We need our own pair of nail nippers for podiatrists and foot-care salons, the kind that takes a thick, hard toenail head-on in small bites. Our customers use them one-handed all day, often in wet gloves, and complain about edges that slip past each other and tools that arrive blunt from the drawer. Plan on 20,000 a year. I want to make it for about €18, finished and packed.

A normal 100 N squeeze should give at least 180 N at the tips and 350 N at the back of the edges. Someone will squeeze with 300 N, and that mustn't leave it bent. The tips should open at least 6 mm, with no more than 80 mm across the open handles for small hands. It should open by itself and push back on the hand with 5 to 15 N through the whole stroke. Shut, the edges may show no gap over 0.05 mm, and the tips may have no more than 0.1 mm of sideways play either way. Keep it under 110 g. Shut, it has to lie in our tray pocket, 160 x 60 mm. It goes through cleaning and 134 °C steam after every patient, so no rust and nothing that softens. It also has to hold itself shut when it's knocked about, with nothing to lose and nothing flapping while it cuts. Undoing that should take no more than 10 N from a finger.

We're a normal hand-instrument firm: machining, grinding, heat treatment, hot and cold forming, press and wire work, polishing and assembly, with outside suppliers for castings, mouldings, coatings and standard hardware.

---

## What the hand and the nail ask for

The hand's force centres about 75 mm behind the pivot. The return spring takes some 10 N of a 100 N squeeze, so 90 N is left to cut. For 180 N at the tips the nose may be 90 × 75 / 180 = 37.5 mm long at most, and for 350 N the back of the edges must lie within 19 mm of the pivot. I put the tips at 34 mm and the heel of the edges at 17.5 mm.

The 300 N squeeze is the strength case. Cutting at the heel, it loads the pivot with 300 + 300 × 75 / 17.5 = 1,590 N.

A 12° opening gives 2 × 34 × sin 6° = 7.1 mm at the tips and about 67 mm over the handles. A 26 mm nose would cut harder, but at 12° it opens only 5.4 mm.

## Choices that set the layout

| Question | Option | What decides |
|---|---|---|
| Joint | Two flat halves lapped on a screw | In an 8 mm head their middle planes lie 4 mm apart: 1,590 N × 4 mm = 6.4 N·m tilts the screw and lets the edges slip. Rejected |
| | **One half passing through a slot in the other** | Pivot load stays in the middle plane; both faces are guided |
| Lever | Compound linkage | More pivots to clean and pay for; force isn't short. Rejected |
| | **Single pivot** | 199 N at the tips, 386 N at the heel |
| Return | Coil between the handles | Its turns trap clippings and are hard to clean. Rejected |
| | **Two linked leaves** | Open to rinsing, little sliding |
| Closure | Loose ring over the handle ends | Comes off in use and gets lost. Rejected |
| | **Hinged hook in the handle ends** | Captive, and folds away |
| Making the halves | Milled from bar | 138 × 32 × 11 mm is about 375 g of steel for a half of some 40 g. Rejected on cost |
| | **Drop forged, then milled** | Dies pay at 20,000 a year |

## Keeping the edges level

The inner half has a 3 mm tongue, which runs in a 3.04 mm slot between two cheeks of 2.48 mm. They overlap for about 23 mm, so free play at the tips is 0.02 + 0.04 × 22 / 23 = 0.06 mm either way.

The pivot is a 3 mm rivet, tight in the cheeks and free by 0.04 mm in the tongue. In double shear it sees 1,590 / (2 × 7.07) = 112 MPa.

Behind the pivot, the tongue's root is the critical section: 3 mm thick and 5.65 mm deep, square across the handle where the slanted shoulder starts. At 300 N the stress is 300 × 62 / (3 × 5.65² / 6) = 1,165 MPa. That calls for hardened steel, so both halves are 420 stainless at 50 HRC, which yields at about 1,350 MPa. The shoulders stand 0.3 mm off the cheeks, so the edges are the closing stop. The heel of the tongue meets the end of the slot at 12°.

## An edge that takes the nail head-on

The edge runs obliquely from the tip near the top face to a heel at the underside. A concave outer bevel and a deep hollow behind leave a wedge, honed to 42° with a 0.02 mm land. The hollow's lowest level opens right through, so small clippings can drop out.

## Handles that stay light

At the grip each handle is 11 mm wide for the palm but only 4.5 mm deep. Another 2 mm of depth on both would add up to 2 × 90 × 11 × 2 × 0.0077 = 30 g and break the mass limit. The bow keeps the shut width at 51.5 mm. Diamond knurl, 54.6 mm long at 1.4 mm pitch, grips a wet glove.

## Opening by itself

Each leaf is 0.65 mm strip, 10 mm wide at the screw, which the 11 mm handle just carries, and 4.7 mm at the tip. The tail follows the handle's curve, so one screw can't let it swivel. A bent tab on one leaf passes through a notch in the other and links them 30 mm behind the pivot.

I estimate 24 N at the tips when shut, which is 24 × 30.5 / 75 = 9.8 N at the grip. Root stress is 24 × 28.6 / (10 × 0.65² / 6) = 975 MPa. Leaves of 0.6 mm, 7.5 mm wide at the screw, would leave only about 3.4 N at the grip when open, and bending them further to give 5 N from the start would take them to their fatigue limit. Force grows with the width and with the cube of the thickness, so these leaves keep 3.4 × 10 / 7.5 × (0.65 / 0.6)³ = 5.8 N when open. The cut gives up 4 N of the squeeze for it. Their fatigue life has to be tested before release.

## Staying shut, and out of the way

The hook's pocket is 1.1 mm deep over the catch pin, so a knock on its back doesn't free it. A squeeze of about 55 N, 10 N of it against the leaves, should spring the handles in far enough for the pin to clear. The hook then folds 96° inward along its own handle. A bent wire presses on its heel: a flat holds it upright, and a tooth behind the wire's end holds it folded.

## Pieces and processes

| Piece | Material | Process, and what it asks |
|---|---|---|
| Box half, inner half | 420 stainless | Forged, milled, drilled, tapped; slot broached. Parting on the middle plane, rounded backs, reachable hollow |
| Pivot rivet | 420 stainless | Headed from wire, set soft, hardened with the halves |
| Fork spring, tab spring | 301 spring strip | Blanked, bent, stress relieved. Generous bend radii |
| Latch | 420 stainless sheet, 1.5 mm | Blanked, drilled, hardened, tumbled. Rounded corners |
| Latch pin (2) | 304 wire | Headed, riveted flush |
| Latch spring | 301 wire, 1.2 mm | One bend, ends chamfered |
| Spring screw (2) | A2, bought | ISO 1207 M2 × 3, locking patch rated 200 °C because the steam is at 134 °C |

## Getting one half through the other

1. With both halves soft, heat and spread the cheeks, pass the other jaw through and press the box shut.
2. Ream the pivot and set the rivet.
3. Harden the pair as one, then lap, grind, hone, polish and passivate. No later step heats it.
4. Rivet in the catch pin, push in the latch spring, fit the latch against it and rivet its hinge pin.
5. Screw on the fork spring, link the tab spring into it and screw that on. Oil the joint.

## Check against the brief

| Target | Verdict |
|---|---|
| 180 N at tips, 350 N at heel | Met for a hand centred 75 mm back: 199 and 386 N, less joint friction of 0.2 × 476 × 1.5 / 17.5 = 8 N at the heel |
| 300 N without a bend | To be tested. Tongue root 1,165 MPa and neck an estimated 690 MPa are below yield, but the R0.2 shoulder corners yield locally; if that leaves a set, the tongue must be deeper. The hollowed nose takes 300 × 75 / 34 = 660 N at the tips, and its stress has to be worked out before dies are cut |
| Tips open 6 mm, handles under 80 mm | Met: 7.1 and 67 mm |
| Push-back 5 to 15 N throughout | Not shown at the start: of the estimated 5.8 N, strip 0.02 mm thin leaves 5.8 × (0.63 / 0.65)³ = 5.3 N, and the bend's tolerance has yet to be worked out. 9.8 N shut, by estimate. Fatigue life of the leaves to be tested |
| Edge gap 0.05 mm | To be tested on each tool; ground to meet as a pair |
| Sideways play 0.1 mm | Met as free play: 0.06 mm. Spring under a cut to be tested |
| Under 110 g | Met: 91 g |
| Pocket 160 × 60 mm | Met: 140.2 × 51.5 mm, latch included |
| 134 °C steam, no rust | To be tested; all stainless, patch rated 200 °C |
| Wet-glove grip | To be tested |
| Sharp from the drawer | To be tested. The latch keeps the edges together, but nothing covers the tips |
| Stays shut, nothing loose or flapping | To be tested; every piece is captive, but a weak latch spring may let the folded hook flap |
| Finger force 10 N | To be tested. Estimated at 8 N at most, and only while the handles are squeezed with 55 to 100 N. The buyer has to be asked whether that squeeze is allowed |
| €18 | Not costed. Forging, plain pins and two small screws serve it; forging and joint work have to be priced first |

Weak spots still open:
- Shutting the box hot takes skill, and the joint can't be taken apart for cleaning, so washing it open has to be proved.
- The 420 rivet could split if it isn't fully soft when set; check its hardness first.
- The latch spring's force may vary from about 1 to 7.5 N with tolerances. Its bend needs a closer one, or setting at assembly.
- Its slanted hole needs a drill bush to start.
- From about 65 N of squeeze the far handle drags on the hook, which needs more room in the slit.

design.py (build123d, millimetres) builds the pieces and their assembly, and ends with product, the parts list, where each made piece names the folder of its shop programs. Its other words: bodies: what moves as one, the first standing still; joins: how the copies of a body hold; joints: a tree, each at 0 in the pose drawn; after: joints that move first; holds_by: the pair that keeps a setting, or hand, or load; flexible: thin and springy; stops: copies that meet at the end of a range; loops: pins that close a linkage; order: each copy with the way it comes from, and how far; show: about six seconds of the product at work; stands: false if it is held, hung or bolted down; set: formed after fitting; bends: pressed aside as the other moves; limbs: a latch, tab or flap that bends as part of its piece; yearly: how many are made in a year; spec: the ratings, loads, sizes and flows of such a product; turn: leaves its place by turning.

FILE: design.py
"""Pedicure nail nipper (head cutter), 14 cm, with box joint, double leaf spring and end latch.

The pieces are drawn shut and latched, with the pivot at the origin and the middle plane at z = 0.
"""
from functools import cache
from math import cos, dist, radians, sin, tan

from build123d import *


# Head
POINT_X, CORNER_X = -34, -25.2
HEAD_W, HEAD_T = 13.2, 8
STEP, STEP_DRAFT = [(14.6, HEAD_W / 2), (17.4, 2)], 15  # where the head steps down to the handle
STEP_R, NECK_X, NECK_R = 2, 20.5, 5  # the step blends into the handle, and the head's side runs out into its back
EDGE = [(POINT_X, 3.7), (-25, 0.9), (-17.5, -HEAD_T / 2)]  # x, z of the cutting edge, from point to heel
HOLLOW_LAND = 0.15  # least width that the hollow leaves for hardening
LAND, HONE_ANGLE, HONE_W = 0.02, 42, 1.2  # width on which the edges meet, and the wedge that is honed behind it
HOLLOW = [(0, 6.2, 36), (0.5, 4.2, 42), (1.02, 1.6, 62)]  # levels: share of the edge, radius at the rear, angle at the edge
HOLLOW_END = -13.7
INSIDE_R = 2.5  # inside corners of the outline

# Box joint: shut and riveted soft, hardened as one, and lapped to its play
SEAM_ANGLE, SEAM_GAP = 60, 0.3
FRONT_SEAM, REAR_SEAM = 11.3, 10.4  # from the pivot
TONGUE_T, SLOT_T = 3, 3.04
SHOULDER_R = 0.2  # where the tongue meets its shoulders, inside the gap of the seam
TONGUE_FRONT, TONGUE_REAR, SLOT_REAR, THROAT_GAP = 10.8, 9.6, 10.1, 0.7
STOP_X, OPENING = 9.4, 12  # the tongue's heel meets the end of the slot at this opening
PIVOT_HEAD = 3.6
PIVOT_D, PIVOT_HOLE = 3, 3.04  # the rivet is upset tight in the cheeks; the tongue's hole is lapped

# Handles; a row of the back is x, y, depth of the rounding, half width
BACK = [(12, 6.4, 2.6, 3.6), (17, 6.9, 2.8, 3.7), (22, 8.5, 3.6, 3.8), (30, 12, 4.8, 4.2), (40, 16.4, 4.8, 4.6), (50, 20.6, 4.6, 5), (62, 24.4, 4.3, 5.4),
        (75, 25.7, 4, 5.5), (85, 24.7, 3.6, 5.1), (93, 22.1, 3.2, 4.6), (101, 17.7, 2.8, 4.5), (107, 13, 2.6, 4.5)]
HANDLE_W, KNOB_T = 2 * max(row[3] for row in BACK), 2 * BACK[-1][3]
ROOT, KNEE_X, KNEE_R, FLARE = (12, 0.8), 22.5, 40, 24.5  # inner face, up to the bow
BOW_X, BOW_Y, BOW_R = 76, 21.2, 58  # crown and radius of the inner face
BOW = Vector(BOW_X, BOW_Y - BOW_R)
PIN_X, PIN_Y, PIN_HEAD = 100.5, 13, 2
KNOB_R, KNOB_ROUND = 3.7, 1.5
ROUND_Z, ROUND_GAP = KNOB_T / 2 + 0.1 - KNOB_ROUND, 0.02  # the rounding of the knob's edges runs out just off its faces
PIN_D, PIN_SINK = 1.5, 60  # each pin is upset tight in its knob; angle of the countersinks
SLIT_T, SLIT_Y = 1.7, 19.5
KNURL_START, KNURL_COUNT, KNURL_PITCH = 30, 39, 1.4  # along the back
KNURL_DEPTHS, KNURL_HALF, KNURL_ANGLE = (0.22, 0.26), 2.6, 90  # of each hand; to each side of the crown; of the V
BORDER_DEPTH, BORDER_HALF, BORDER_ANGLE = 0.15, 3, 60  # a fine groove along each side of the knurl

# Leaf springs
LEAF_T, LEAF_W, TIP_W = 0.65, 10, 4.7
TAIL_ANGLE, TAIL_CORNER, SCREW_ANGLE = -0.5, 2, 10.7  # angles from the crown of the bow
LEAF_RUN = [1, (BOW_R - LEAF_T / 2, 16.5), 1, (4.4, 24.5), 2, (100, -15.5)]  # from the tail: (radius, angle) of a bend, or a straight length
TAB_W, NOTCH_W, NOTCH_DEPTH = 1.2, 1.5, 3.4
TAB_END = [(4.5 * LEAF_T, 65), 0.9]  # hard strip needs a radius of four thicknesses
LEAF_FREE = 14  # degrees that each leaf is bent further than it sits when shut
SCREW_D, SCREW_L, SCREW_PITCH, SCREW_HEAD, SCREW_HEAD_H, SCREW_SLOT = 2, 3, 0.4, 3.8, 1.3, (0.5, 0.6)  # ISO 1207 M2 x 3
LEAF_HOLE, TAP_DEPTH = 2.2, 3.5

# Latch and its spring
LATCH_T, LATCH_HOLE, FOLD = 1.5, 1.6, 95.9  # the latch folds inward until it lies on the leaf's tail
WIRE_D, WIRE_X, WIRE_R, WIRE_SLOPE, WIRE_LEG = 1.2, 81.6, 5, 7, 50  # slopes of the arm and of the leg
WIRE_DEPTH, WIRE_FREE = 3.8, 3.5  # the leg is pushed into a hole, where its preload of so many degrees wedges it
WIRE_END, WIRE_CHAMFER = 0.6, 0.4  # the arm ends this far past the hinge pin
DRILL_SLOPE = tan(radians(90 - 118 / 2))
WIRE_BORE = WIRE_DEPTH - WIRE_CHAMFER * DRILL_SLOPE  # depth of the hole's full diameter: the leg's end seats in the drill's cone
HEEL_R, HEEL_FLAT, KICK_L, KICK_GAP = 3.2, 2.65, 1.6, 0.15  # upright, the flat lies on the wire, and the kick stands this far off its end
# The catch pin lies in a pocket behind the hook's nose. A squeeze of about 55 N springs the shut handles in until the nose can pass it
HOOK_Y, POCKET_W, POCKET_DEPTH, LEAD_IN = 2 * PIN_Y + PIN_D / 2, 1.8, 1.1, 37


def polar(length, angle):
    return Vector(length, 0).rotate(Axis.Z, angle)


KICK_X, NOSE = WIRE_END + KICK_GAP, Vector(3.8, HOOK_Y - POCKET_DEPTH + 0.2)
HOOK_TOP = NOSE + polar(10, 180 - LEAD_IN)
HEEL = [  # along and across the wire, and corner radius; folded, the tooth has dropped behind the wire's chamfer
    (polar(HEEL_R - 0.9, 166), 0.6), (polar(HEEL_R + 0.1, 185), 0.5), (polar(HEEL_R + 0.25, 212), 2.6),  # notch, tooth and round
    (Vector(-1.9, -HEEL_FLAT), 0.6), (Vector(KICK_X, -HEEL_FLAT), 0.4), (Vector(KICK_X, -HEEL_FLAT - KICK_L), 0.4), (Vector(2.6, -3.4), 1.2)]  # flat and kick
LATCH_OUTLINE = [  # x, y from the hinge pin, and corner radius
    *[(*tuple(at.rotate(Axis.Z, WIRE_SLOPE))[:2], radius) for at, radius in HEEL],
    (3, 2.4, 1), (4.8, 3.9, 0.8), (6.6, 13, 36), (4.3, 22.4, 1.5), (2.6, 23, 1.5),  # back
    (-POCKET_W / 2, 22.2, 0.8), (-POCKET_W / 2, HOOK_Y, 0.6), (POCKET_W / 2, HOOK_Y, 0.6), (POCKET_W / 2, HOOK_Y - POCKET_DEPTH, 0.4),  # mouth and pocket
    (NOSE.X, NOSE.Y, 0.4), (HOOK_TOP.X, HOOK_TOP.Y, 0.6), (-4, 24, 5), (-0.2, 14, 30), (-1.9, 3, 5)]  # lead-in and inner edge


def seam(distance, y):
    """The point at y on a slanted line of the joint, which passes that far behind the pivot."""
    return Vector((distance + y * cos(radians(SEAM_ANGLE))) / sin(radians(SEAM_ANGLE)), y)


def band(front, rear):
    """Corners of the strip between two slanted lines of the joint."""
    corners = seam(-front, -HEAD_W), seam(rear, -HEAD_W), seam(rear, HEAD_W), seam(-front, HEAD_W)
    return [(p.X, p.Y) for p in corners]


def on_bow(x, inside=0):
    return Vector(x, BOW.Y + ((BOW_R - inside) ** 2 - (x - BOW_X) ** 2) ** 0.5)


def cutting_edge():
    return Edge.make_three_point_arc(*[(x, 0, z) for x, z in EDGE])


def screw_seat(side):
    """The place of a spring screw on the inner face of a handle, z pointing out of the face."""
    at, way = BOW + polar(BOW_R, 90 + SCREW_ANGLE), polar(1, SCREW_ANGLE - 90)
    return Plane((at.X, side * at.Y), (0, 0, 1), (way.X, side * way.Y))


def wire_seat():
    return Plane((WIRE_X, -on_bow(WIRE_X).Y), z_dir=polar(1, WIRE_LEG))


def both_faces(thickness):
    return Plane.XY.offset(thickness / 2), Plane.YX.offset(thickness / 2)


@cache
def plan(tongue):
    """Outline of a half, jaw at -y and handle at +y, with the edges of the tongue or of the cheeks. The rounded back lies inside it."""
    side, bow, neck = HEAD_W / 2, BOW + polar(BOW_R, 90 + FLARE), on_bow(PIN_X - KNOB_R)
    front, rear = (TONGUE_FRONT, TONGUE_REAR) if tongue else (FRONT_SEAM, REAR_SEAM)
    knee, throat = Vector(KNEE_X, bow.Y - (bow.X - KNEE_X) * tan(radians(FLARE))), seam(-front, -THROAT_GAP)
    rear_edge, heel = Axis(seam(rear, 0), polar(1, SEAM_ANGLE)), Axis(polar(STOP_X, -OPENING), polar(1, 90 - OPENING))
    root = rear_edge.intersect(Axis(ROOT, knee - Vector(ROOT)))
    corner = [heel.intersect(Axis((0, -side), (1, 0))), heel.intersect(rear_edge)] if tongue else [seam(rear, -side)]
    with BuildSketch() as outline:
        with BuildLine():
            Polyline((PIN_X + KNOB_R, PIN_Y), (PIN_X + KNOB_R, 2 * BOW_Y), (NECK_X, 2 * BOW_Y), (NECK_X, side), seam(-front, side), throat,
                     (EDGE[2][0] + 2, throat.Y), (EDGE[2][0] + 0.5, 0), (POINT_X, 0), (CORNER_X, -side), *corner, root, knee, bow)
            RadiusArc(bow, neck, BOW_R)
            Line(neck, (neck.X, PIN_Y))
            CenterArc((PIN_X, PIN_Y), KNOB_R, 180, 180)
        make_face()
        for at, radius in [(at, INSIDE_R) for at in (throat, *corner[1:], root, neck)] + [(knee, KNEE_R), ((NECK_X, side), NECK_R)]:
            fillet(outline.vertices().sort_by_distance(at)[0], radius)
    return outline.sketch


@cache
def handle(stock=0):
    """The rounded back of a handle, running inward as a flat bar. Stock lies on the back, behind the neck."""
    with BuildPart() as bar:
        for x, y, depth, half in BACK:
            y += stock * (x > KNEE_X)
            with BuildSketch(Plane.YZ.offset(x)):
                with BuildLine():
                    Bezier((y - depth, half), (y + depth / 3, half), (y + depth / 3, -half), (y - depth, -half))
                    Polyline((y - depth, -half), (y - 18, -half), (y - 18, half), (y - depth, half))
                make_face()
        loft()
    return bar.part


def head_and_handle(thickness, stock=0):
    """The slab of the head, wider than its outline, with the blended step down to the handle."""
    a, b = (Vector(p) for p in STEP)
    shift = (b - a).normalized().rotate(Axis.Z, 90) * HEAD_T / 2 * tan(radians(STEP_DRAFT))
    a, b = a - 2 * (b - a) + shift, a + 4 * (b - a) + shift
    with BuildPart() as piece:
        add(handle(stock))
        with BuildSketch():
            Polygon((POINT_X - 6, a.Y), (POINT_X - 6, b.Y), b, a, align=None)
        extrude(amount=HEAD_T - 1, both=True, taper=STEP_DRAFT)
        fillet(piece.edges(Select.NEW).filter_by_position(Axis.Y, -3, HEAD_W), STEP_R)
        with Locations((KNEE_X, 0)), Locations(*[Pos(Z=way * (thickness + HEAD_T) / 2) for way in (1, -1)]):
            Box(BOW_X, BOW_X, HEAD_T, align=(Align.MAX, Align.CENTER, Align.CENTER), mode=Mode.SUBTRACT)
    return piece.part


@cache
def hollow():
    """The hollow of the jaw at -y: half teardrops, each starting just behind the cutting edge, the lowest being the relief opening."""
    edge = cutting_edge()
    with BuildPart() as scoop:
        for share, radius, angle in HOLLOW:
            start = edge @ share + (edge % share).rotate(Axis.Y, -90) * HOLLOW_LAND if share else Vector(POINT_X + 0.2, 0, HEAD_T / 2 + 0.1)
            way, widest = polar(1, -angle), Vector(HOLLOW_END - radius, -radius)
            lead = Vector(start.X, 0) - way
            flank_end = Vector(start.X + radius / tan(radians(angle)), -radius)
            flank_end -= way * (widest - flank_end).length
            with BuildSketch(Plane.XY.offset(start.Z)):
                with BuildLine():
                    Polyline((HOLLOW_END, 0), (HOLLOW_END, lead.Y), lead, flank_end)
                    TangentArc(flank_end, widest, tangent=way)
                    TangentArc(widest, (HOLLOW_END, 0), tangent=(1, 0))
                make_face()
        loft()
    return scoop.part


def honed():
    """What the hone takes from the hollow's side of the edge: a cone about the axis of the outer bevel."""
    edge, slope = cutting_edge(), tan(radians(HONE_ANGLE))
    near, far = edge.radius + LAND - 0.2 * slope, edge.radius + LAND + HONE_W * slope
    with BuildPart() as ring:
        with BuildSketch(Plane(edge.arc_center)):
            Polygon((near, 0.2), (far, -HONE_W), (far, 0.2), align=None)
        revolve(axis=Axis(edge.arc_center, (0, -1, 0)), revolution_arc=90)
    return ring.part


def knob_rim():
    """From the neck round the knob to the handle's end."""
    neck = on_bow(PIN_X - KNOB_R - INSIDE_R, INSIDE_R)
    with BuildLine() as rim:
        Line(CenterArc(neck, INSIDE_R, 135, -135) @ 1, (PIN_X - KNOB_R, PIN_Y))
        Line(CenterArc((PIN_X, PIN_Y), KNOB_R, 180, 180) @ 1, (PIN_X + KNOB_R, SLIT_Y))
    return rim.wire()


def half(tongue):
    """What both halves share: a hollow jaw with its bevel and honed edge, the head, and the handle with its screw hole and slit knob."""
    edge = cutting_edge()
    with BuildPart() as piece:
        add(head_and_handle(HEAD_T))
        extrude(plan(tongue), amount=HANDLE_W, both=True, mode=Mode.INTERSECT)
        with Locations(Plane(edge.arc_center, z_dir=(0, -1, 0))):
            Cylinder(edge.radius, 2 * HEAD_W, mode=Mode.SUBTRACT)
        add(hollow(), mode=Mode.SUBTRACT)
        add(honed(), mode=Mode.SUBTRACT)
        for way in (1, -1):
            with BuildSketch(Plane((PIN_X + KNOB_R + ROUND_GAP - KNOB_ROUND, SLIT_Y, way * ROUND_Z), (1, 0, 0), (0, -way, 0))):
                Rectangle(1.5 * KNOB_ROUND, 1.5 * KNOB_ROUND, align=Align.MIN)
                Circle(KNOB_ROUND, mode=Mode.SUBTRACT)
            sweep(path=knob_rim(), mode=Mode.SUBTRACT)
        with Locations((PIN_X, SLIT_Y)):
            Box(PIN_X - BOW_X, SLIT_Y, SLIT_T, align=(Align.CENTER, Align.MAX, Align.CENTER), mode=Mode.SUBTRACT)
        with Locations((PIN_X, PIN_Y)), Locations(*both_faces(KNOB_T)):
            CounterSinkHole(PIN_D / 2, PIN_HEAD / 2, KNOB_T, PIN_SINK)
        with Locations(screw_seat(1)):
            Hole(SCREW_D / 2, TAP_DEPTH)
    return piece.part


GIRTH, BACK_L = 1.2 * HANDLE_W, sum(dist(a[:2], b[:2]) for a, b in zip(BACK, BACK[1:]))
KNURL_L = KNURL_COUNT * KNURL_PITCH


@cache
def back():
    return handle().faces().sort_by(Axis.Y)[-1]


def on_back(side, along, around, sunk=0, above=0):
    """The point that far along the back and round from its crown; sunk toward the other handle, or above the face."""
    spot = 0.5 + around / GIRTH, along / BACK_L
    at = back().position_at(*spot) + back().normal_at(*spot) * above
    return Vector(at.X, side * (at.Y - sunk), at.Z)


def knurl_lines(side, hand):
    """The floor of each groove of one hand of the diamond knurl: it wraps slantwise round the back and runs out at the field's edge."""
    depth = KNURL_DEPTHS[hand < 0]
    for middle in (k * KNURL_PITCH for k in range(-1, KNURL_COUNT + 2)):
        low, high = max(-KNURL_HALF, -middle), min(KNURL_HALF, KNURL_L - middle)
        spots = [(low, -0.05), (low + 0.4, depth), ((low + high) / 2, depth), (high - 0.4, depth), (high, -0.05)]
        yield [on_back(side, KNURL_START + middle + run, hand * run, sunk) for run, sunk in spots]


def border_lines(side):
    spots = [(-0.4, -0.05), *[(KNURL_L * k / 16, BORDER_DEPTH) for k in range(17)], (KNURL_L + 0.4, -0.05)]
    return [[on_back(side, KNURL_START + run, way * BORDER_HALF, sunk) for run, sunk in spots] for way in (1, -1)]


def vee_track(line, side, angle):
    up = Vector(0, 0.8 * side)
    across = (line[-2] - line[1]).cross(up).normalized() * 0.84 * tan(radians(angle / 2))
    vees = [(p, p + up + across, p + up - across) for p in line]
    flanks = [(a[i], a[i - 1], b[i - 1], b[i]) for a, b in zip(vees, vees[1:]) for i in range(3)]
    return Solid(Shell([Face(Wire.make_polygon(f)) for f in (vees[0], *flanks, vees[-1])])).fix()


def knurled(part, side):
    """The part less the tracks of the V cutters: the borders, and one hand after the other."""
    for lines, angle in ((border_lines(side), BORDER_ANGLE), (knurl_lines(side, 1), KNURL_ANGLE), (knurl_lines(side, -1), KNURL_ANGLE)):
        part -= [vee_track(line, side, angle) for line in lines]
    return part


def make_inner_half():
    with BuildPart() as piece:
        add(half(tongue=True))
        with BuildSketch(Plane.XZ.rotated((0, 0, 90 - SEAM_ANGLE))):  # the room of the cheeks, on each face of the tongue
            with Locations(((REAR_SEAM - FRONT_SEAM) / 2, 0)), GridLocations(0, TONGUE_T + HEAD_T, 1, 2):
                RectangleRounded(FRONT_SEAM + REAR_SEAM + 2 * SEAM_GAP, HEAD_T, SHOULDER_R)
        extrude(amount=2 * HEAD_W, both=True, mode=Mode.SUBTRACT)
        Hole(PIVOT_HOLE / 2)
    return knurled(piece.part, 1)


def make_box_half():
    with BuildPart() as piece:
        add(half(tongue=False).mirror(Plane.XZ))
        with BuildSketch():  # the slot, with the square face that ends the opening
            Polygon(*band(FRONT_SEAM, SLOT_REAR), align=None)
            Rectangle(STOP_X, 2 * HEAD_W, align=(Align.MIN, Align.CENTER))
        extrude(amount=SLOT_T / 2, both=True, mode=Mode.SUBTRACT)
        with Locations(*both_faces(HEAD_T)):
            CounterSinkHole(PIVOT_D / 2, PIVOT_HEAD / 2, HEAD_T, 90)
        with Locations(wire_seat().offset(-WIRE_BORE)):
            Cylinder(WIRE_D / 2, WIRE_BORE + WIRE_D, align=(Align.CENTER, Align.CENTER, Align.MIN), mode=Mode.SUBTRACT)
            Cone(0, WIRE_D / 2, WIRE_D / 2 * DRILL_SLOPE, align=(Align.CENTER, Align.CENTER, Align.MAX), mode=Mode.SUBTRACT)
    return knurled(piece.part, -1)


def rivet(d, head_d, length, angle):
    """A rivet as set, flush in a countersink at each end."""
    sink = (head_d - d) / 2 / tan(radians(angle / 2))
    with BuildPart() as piece:
        with BuildSketch(Plane.XZ):
            Polygon((0, 0), (d / 2, 0), (d / 2, length / 2 - sink), (head_d / 2, length / 2), (0, length / 2), align=None)
        revolve()
        mirror(about=Plane.XY)
    return piece.part


def make_pivot_rivet():
    return rivet(PIVOT_D, PIVOT_HEAD, HEAD_T, 90)


def make_latch_pin():
    return rivet(PIN_D, PIN_HEAD, KNOB_T, PIN_SINK)


def leaf_path(run):
    """Centre line of a leaf in the handle at +y, from its tail."""
    way = polar(1, 180 + TAIL_ANGLE)
    at = BOW + polar(BOW_R - LEAF_T / 2, 90 + TAIL_ANGLE) - way * run[0]
    with BuildLine() as path:
        for step in run:
            edge = JernArc(at, way, *step) if isinstance(step, tuple) else Line(at, at + way * step)
            at, way = edge @ 1, edge % 1
    return path.wire()


def leaf_link():
    """The length of a leaf's last straight up to where it meets the other leaf, and its middle plane there."""
    path = leaf_path(LEAF_RUN)
    at, way = path @ 1, path % 1
    length = (LEAF_T / 2 * abs(way.X) - at.Y) / way.Y
    return length, Plane(at + way * length, way, way.rotate(Axis.Z, 90))


LINK_RUN, LINK = leaf_link()
FORK_RUN, TAB_RUN = [*LEAF_RUN, LINK_RUN + NOTCH_DEPTH], [*LEAF_RUN, LINK_RUN, *TAB_END]
TAPER = leaf_path(LEAF_RUN[:3]) @ 1  # where a leaf leaves the handle and starts to narrow


def leaf(run):
    """A leaf with its rounded tail, screw hole and tapering free length."""
    path = leaf_path(run)
    with BuildPart() as piece:
        with BuildSketch(Plane(path @ 0, (0, 0, 1), path % 0)):
            Rectangle(2 * LEAF_W, LEAF_T)
        sweep(path=path)
        with BuildSketch(Plane.XZ) as side:
            tail = (path @ 0).X - 0.02
            Polygon((tail, 0), (tail, LEAF_W / 2), (TAPER.X, LEAF_W / 2), (LINK.origin.X, TIP_W / 2), (0, TIP_W / 2), (0, 0), align=None)
            mirror(about=Plane.XZ)
            fillet(side.vertices().group_by(Axis.X)[-1], TAIL_CORNER)
        extrude(amount=2 * BOW_Y, both=True, mode=Mode.INTERSECT)
        with Locations(screw_seat(1).offset(2 * LEAF_T)):
            Hole(LEAF_HOLE / 2, 3 * LEAF_T)
    return piece.part


def make_fork_spring():
    with BuildPart() as piece:
        add(leaf(FORK_RUN))
        with Locations(LINK):
            Box(2 * NOTCH_DEPTH, NOTCH_W, 2 * LEAF_T, align=(Align.MIN, Align.CENTER, Align.CENTER), mode=Mode.SUBTRACT)
    return piece.part.mirror(Plane.XZ)


def make_tab_spring():
    with BuildPart() as piece:
        add(leaf(TAB_RUN))
        with Locations(LINK), GridLocations(0, TAB_W + TIP_W, 1, 2):
            Box(2 * TIP_W, TIP_W, 2 * TIP_W, align=(Align.MIN, Align.CENTER, Align.CENTER), mode=Mode.SUBTRACT)
    return piece.part


def make_latch():
    with BuildPart() as piece:
        with BuildSketch() as outline:
            Polygon(*[corner[:2] for corner in LATCH_OUTLINE], align=None)
            for x, y, radius in LATCH_OUTLINE:
                fillet(outline.vertices().sort_by_distance((x, y, 0))[0], radius)
            Circle(LATCH_HOLE / 2, mode=Mode.SUBTRACT)
        extrude(amount=LATCH_T / 2, both=True)
    return piece.part


def wire_path():
    """Centre line of the latch spring, from the leg in the handle to the arm that bears on the latch's heel."""
    seat, arm = wire_seat(), Axis(Vector(PIN_X, -PIN_Y) + polar(HEEL_FLAT + WIRE_D / 2, WIRE_SLOPE - 90), polar(1, WIRE_SLOPE))
    knee = arm.intersect(Axis(seat.origin, seat.z_dir))
    with BuildLine() as path:
        FilletPolyline(seat.offset(-WIRE_DEPTH).origin, knee, arm.position + arm.direction * WIRE_END, radius=WIRE_R)
    return path.wire()


def make_latch_spring():
    path = wire_path()
    with BuildPart() as piece:
        with BuildSketch(Plane(path @ 0, z_dir=path % 0)):
            Circle(WIRE_D / 2)
        sweep(path=path)
        chamfer(piece.faces().filter_by(GeomType.PLANE).edges(), WIRE_CHAMFER)
    return piece.part


def make_spring_screw():
    with BuildPart() as piece:
        Cylinder(SCREW_HEAD / 2, SCREW_HEAD_H, align=(Align.CENTER, Align.CENTER, Align.MIN))
        fillet(piece.edges().sort_by(Axis.Z)[-1], 0.4)
        Cylinder(SCREW_D / 2, SCREW_L, align=(Align.CENTER, Align.CENTER, Align.MAX))
        with Locations((0, 0, SCREW_HEAD_H)):
            Box(SCREW_HEAD, SCREW_SLOT[0], 2 * SCREW_SLOT[1], mode=Mode.SUBTRACT)
    return piece.part


LIFT = HANDLE_W / 2

if __name__ == "__main__":
    lying = Location((0, 0, LIFT))
    pin, screw = make_latch_pin(), make_spring_screw()
    assembly = Compound(children=[
        lying * make_box_half(),  # Box half-1
        lying * make_inner_half(),  # Inner half-1
        lying * make_pivot_rivet(),  # Pivot rivet-1
        lying * make_fork_spring(),  # Fork spring-1
        lying * make_tab_spring(),  # Tab spring-1
        *[lying * screw_seat(side).offset(LEAF_T).location * screw for side in (-1, 1)],  # Spring screw
        Location((PIN_X, -PIN_Y, LIFT)) * make_latch(),  # Latch-1
        *[Location((PIN_X, side * PIN_Y, LIFT)) * pin for side in (-1, 1)],  # Latch pin
        lying * make_latch_spring(),  # Latch spring-1
    ])

UP, DOWN = [0, 0, 1], [0, 0, -1]
STEEL, SPRING = "stainless steel 420", "stainless spring steel 301"
product = {
    "name": "Pedicure nail nipper, 14 cm",
    "yearly": 20000,
    "pieces": {
        "Box half": {"folder": "box_half", "material": STEEL, "finish": "stainless steel"},
        "Inner half": {"folder": "inner_half", "material": STEEL, "finish": "stainless steel"},
        "Pivot rivet": {"folder": "pivot_rivet", "material": STEEL, "finish": "stainless steel", "set": True},
        "Fork spring": {"folder": "fork_spring", "material": SPRING, "finish": "stainless steel", "flexible": True},
        "Tab spring": {"folder": "tab_spring", "material": SPRING, "finish": "stainless steel", "flexible": True},
        "Spring screw": {"bought": "slotted cheese head screw ISO 1207 M2 x 3, A2, with locking patch rated 200 C", "material": "stainless steel 304", "finish": "stainless steel", "grams": 0.2,
                         "threads": [{"male": True, "d": SCREW_D, "pitch": SCREW_PITCH, "from": [0, 0, 0], "to": [0, 0, -SCREW_L]}]},
        "Latch": {"folder": "latch", "material": STEEL, "finish": "stainless steel"},
        "Latch pin": {"folder": "latch_pin", "material": "stainless steel 304", "finish": "stainless steel", "set": True},
        "Latch spring": {"folder": "latch_spring", "material": SPRING, "finish": "stainless steel", "flexible": True},
    },
    "bodies": {"box": ["Box half-1"], "inner": ["Inner half-1", "Tab spring-1", "Spring screw-2", "Latch pin-2"], "latch": ["Latch-1"]},
    "joins": [["Pivot rivet-1", "Box half-1", "stake"], ["Latch pin-1", "Box half-1", "stake"], ["Latch pin-2", "Inner half-1", "stake"]],
    "joints": [
        {"name": "latch", "type": "hinge", "on": "box", "moves": "latch", "at": [PIN_X, -PIN_Y, LIFT], "axis": UP, "range": [0, FOLD], "holds_by": ["Latch spring-1", "Latch-1"]},
        {"name": "jaws", "type": "hinge", "on": "box", "moves": "inner", "at": [0, 0, LIFT], "axis": UP, "range": [0, OPENING], "after": {"latch": FOLD}},
    ],
    "limbs": [
        {"name": "fork leaf", "of": "Fork spring-1", "box": [[0, -BOW_Y, -LEAF_W], [TAPER.X, BOW_Y, LEAF_W]], "at": [TAPER.X, -TAPER.Y, LIFT], "axis": DOWN, "range": [0, LEAF_FREE]},
        {"name": "tab leaf", "of": "Tab spring-1", "box": [[0, -BOW_Y, -LEAF_W], [TAPER.X, BOW_Y, LEAF_W]], "at": [TAPER.X, TAPER.Y, LIFT], "axis": UP, "range": [0, LEAF_FREE]},
    ],
    "loops": [{"between": ["fork leaf", "tab leaf"], "at": [LINK.origin.X, 0, LIFT], "axis": UP}],  # no pin: the tab rocks in the fork's notch
    "stops": [{"joint": "jaws", "at": 0, "between": ["Inner half-1", "Box half-1"]}, {"joint": "jaws", "at": OPENING, "between": ["Inner half-1", "Box half-1"]},
              {"joint": "latch", "at": 0, "between": ["Latch-1", "Latch pin-2"]}, {"joint": "latch", "at": FOLD, "between": ["Latch-1", "Fork spring-1"]}],
    "bends": [["Latch spring-1", "Latch-1"]],
    "order": [
        {"put": ["Inner half-1"]},
        # both halves are still soft: the box is heated and spread on a mandrel, the other jaw is passed through, and the box is pressed shut on the tongue
        {"put": ["Box half-1"], "turn": {"at": [-1, -1.2, LIFT], "axis": UP, "angle": -SEAM_ANGLE}, "path": [[0, -1.6, 0], [-50, 0, 0]]},
        # the pair is reamed and riveted, then hardened, lapped, ground, honed, polished and passivated as one
        {"put": ["Pivot rivet-1"], "from": UP, "travel": 15},
        {"put": ["Latch pin-2"], "from": UP, "travel": 15},
        {"put": ["Latch spring-1"], "path": [list(wire_seat().z_dir * 6), [0, 10, 0], [0, 0, 15]]},
        {"put": ["Latch-1"], "path": [[0, 1.3, 0], [-12, 0, 0], [0, 0, 15]]},
        {"put": ["Latch pin-1"], "from": UP, "travel": 15},
        {"put": ["Fork spring-1"], "from": UP, "travel": 15},
        {"put": ["Spring screw-1"], "from": list(screw_seat(-1).z_dir), "travel": 6},
        {"put": ["Tab spring-1"], "path": [[0, -0.3, 0], [-4, 0, 0], [0, 0, 15]]},
        {"put": ["Spring screw-2"], "from": list(screw_seat(1).z_dir), "travel": 6},
    ],
    "show": [{"move": {"latch": FOLD}, "seconds": 1.2}, {"move": {"jaws": OPENING}, "seconds": 0.8}, {"move": {"jaws": 0}, "seconds": 0.7},
             {"move": {"jaws": OPENING}, "seconds": 0.8}, {"move": {"jaws": 0}, "seconds": 0.7}, {"move": {"latch": 0}, "seconds": 1.2}],
    "stands": False,
    "spec": {"size": [140, 51, 11], "grams": 91, "loads": [{"joint": "jaws", "newtons": 300}]},
}
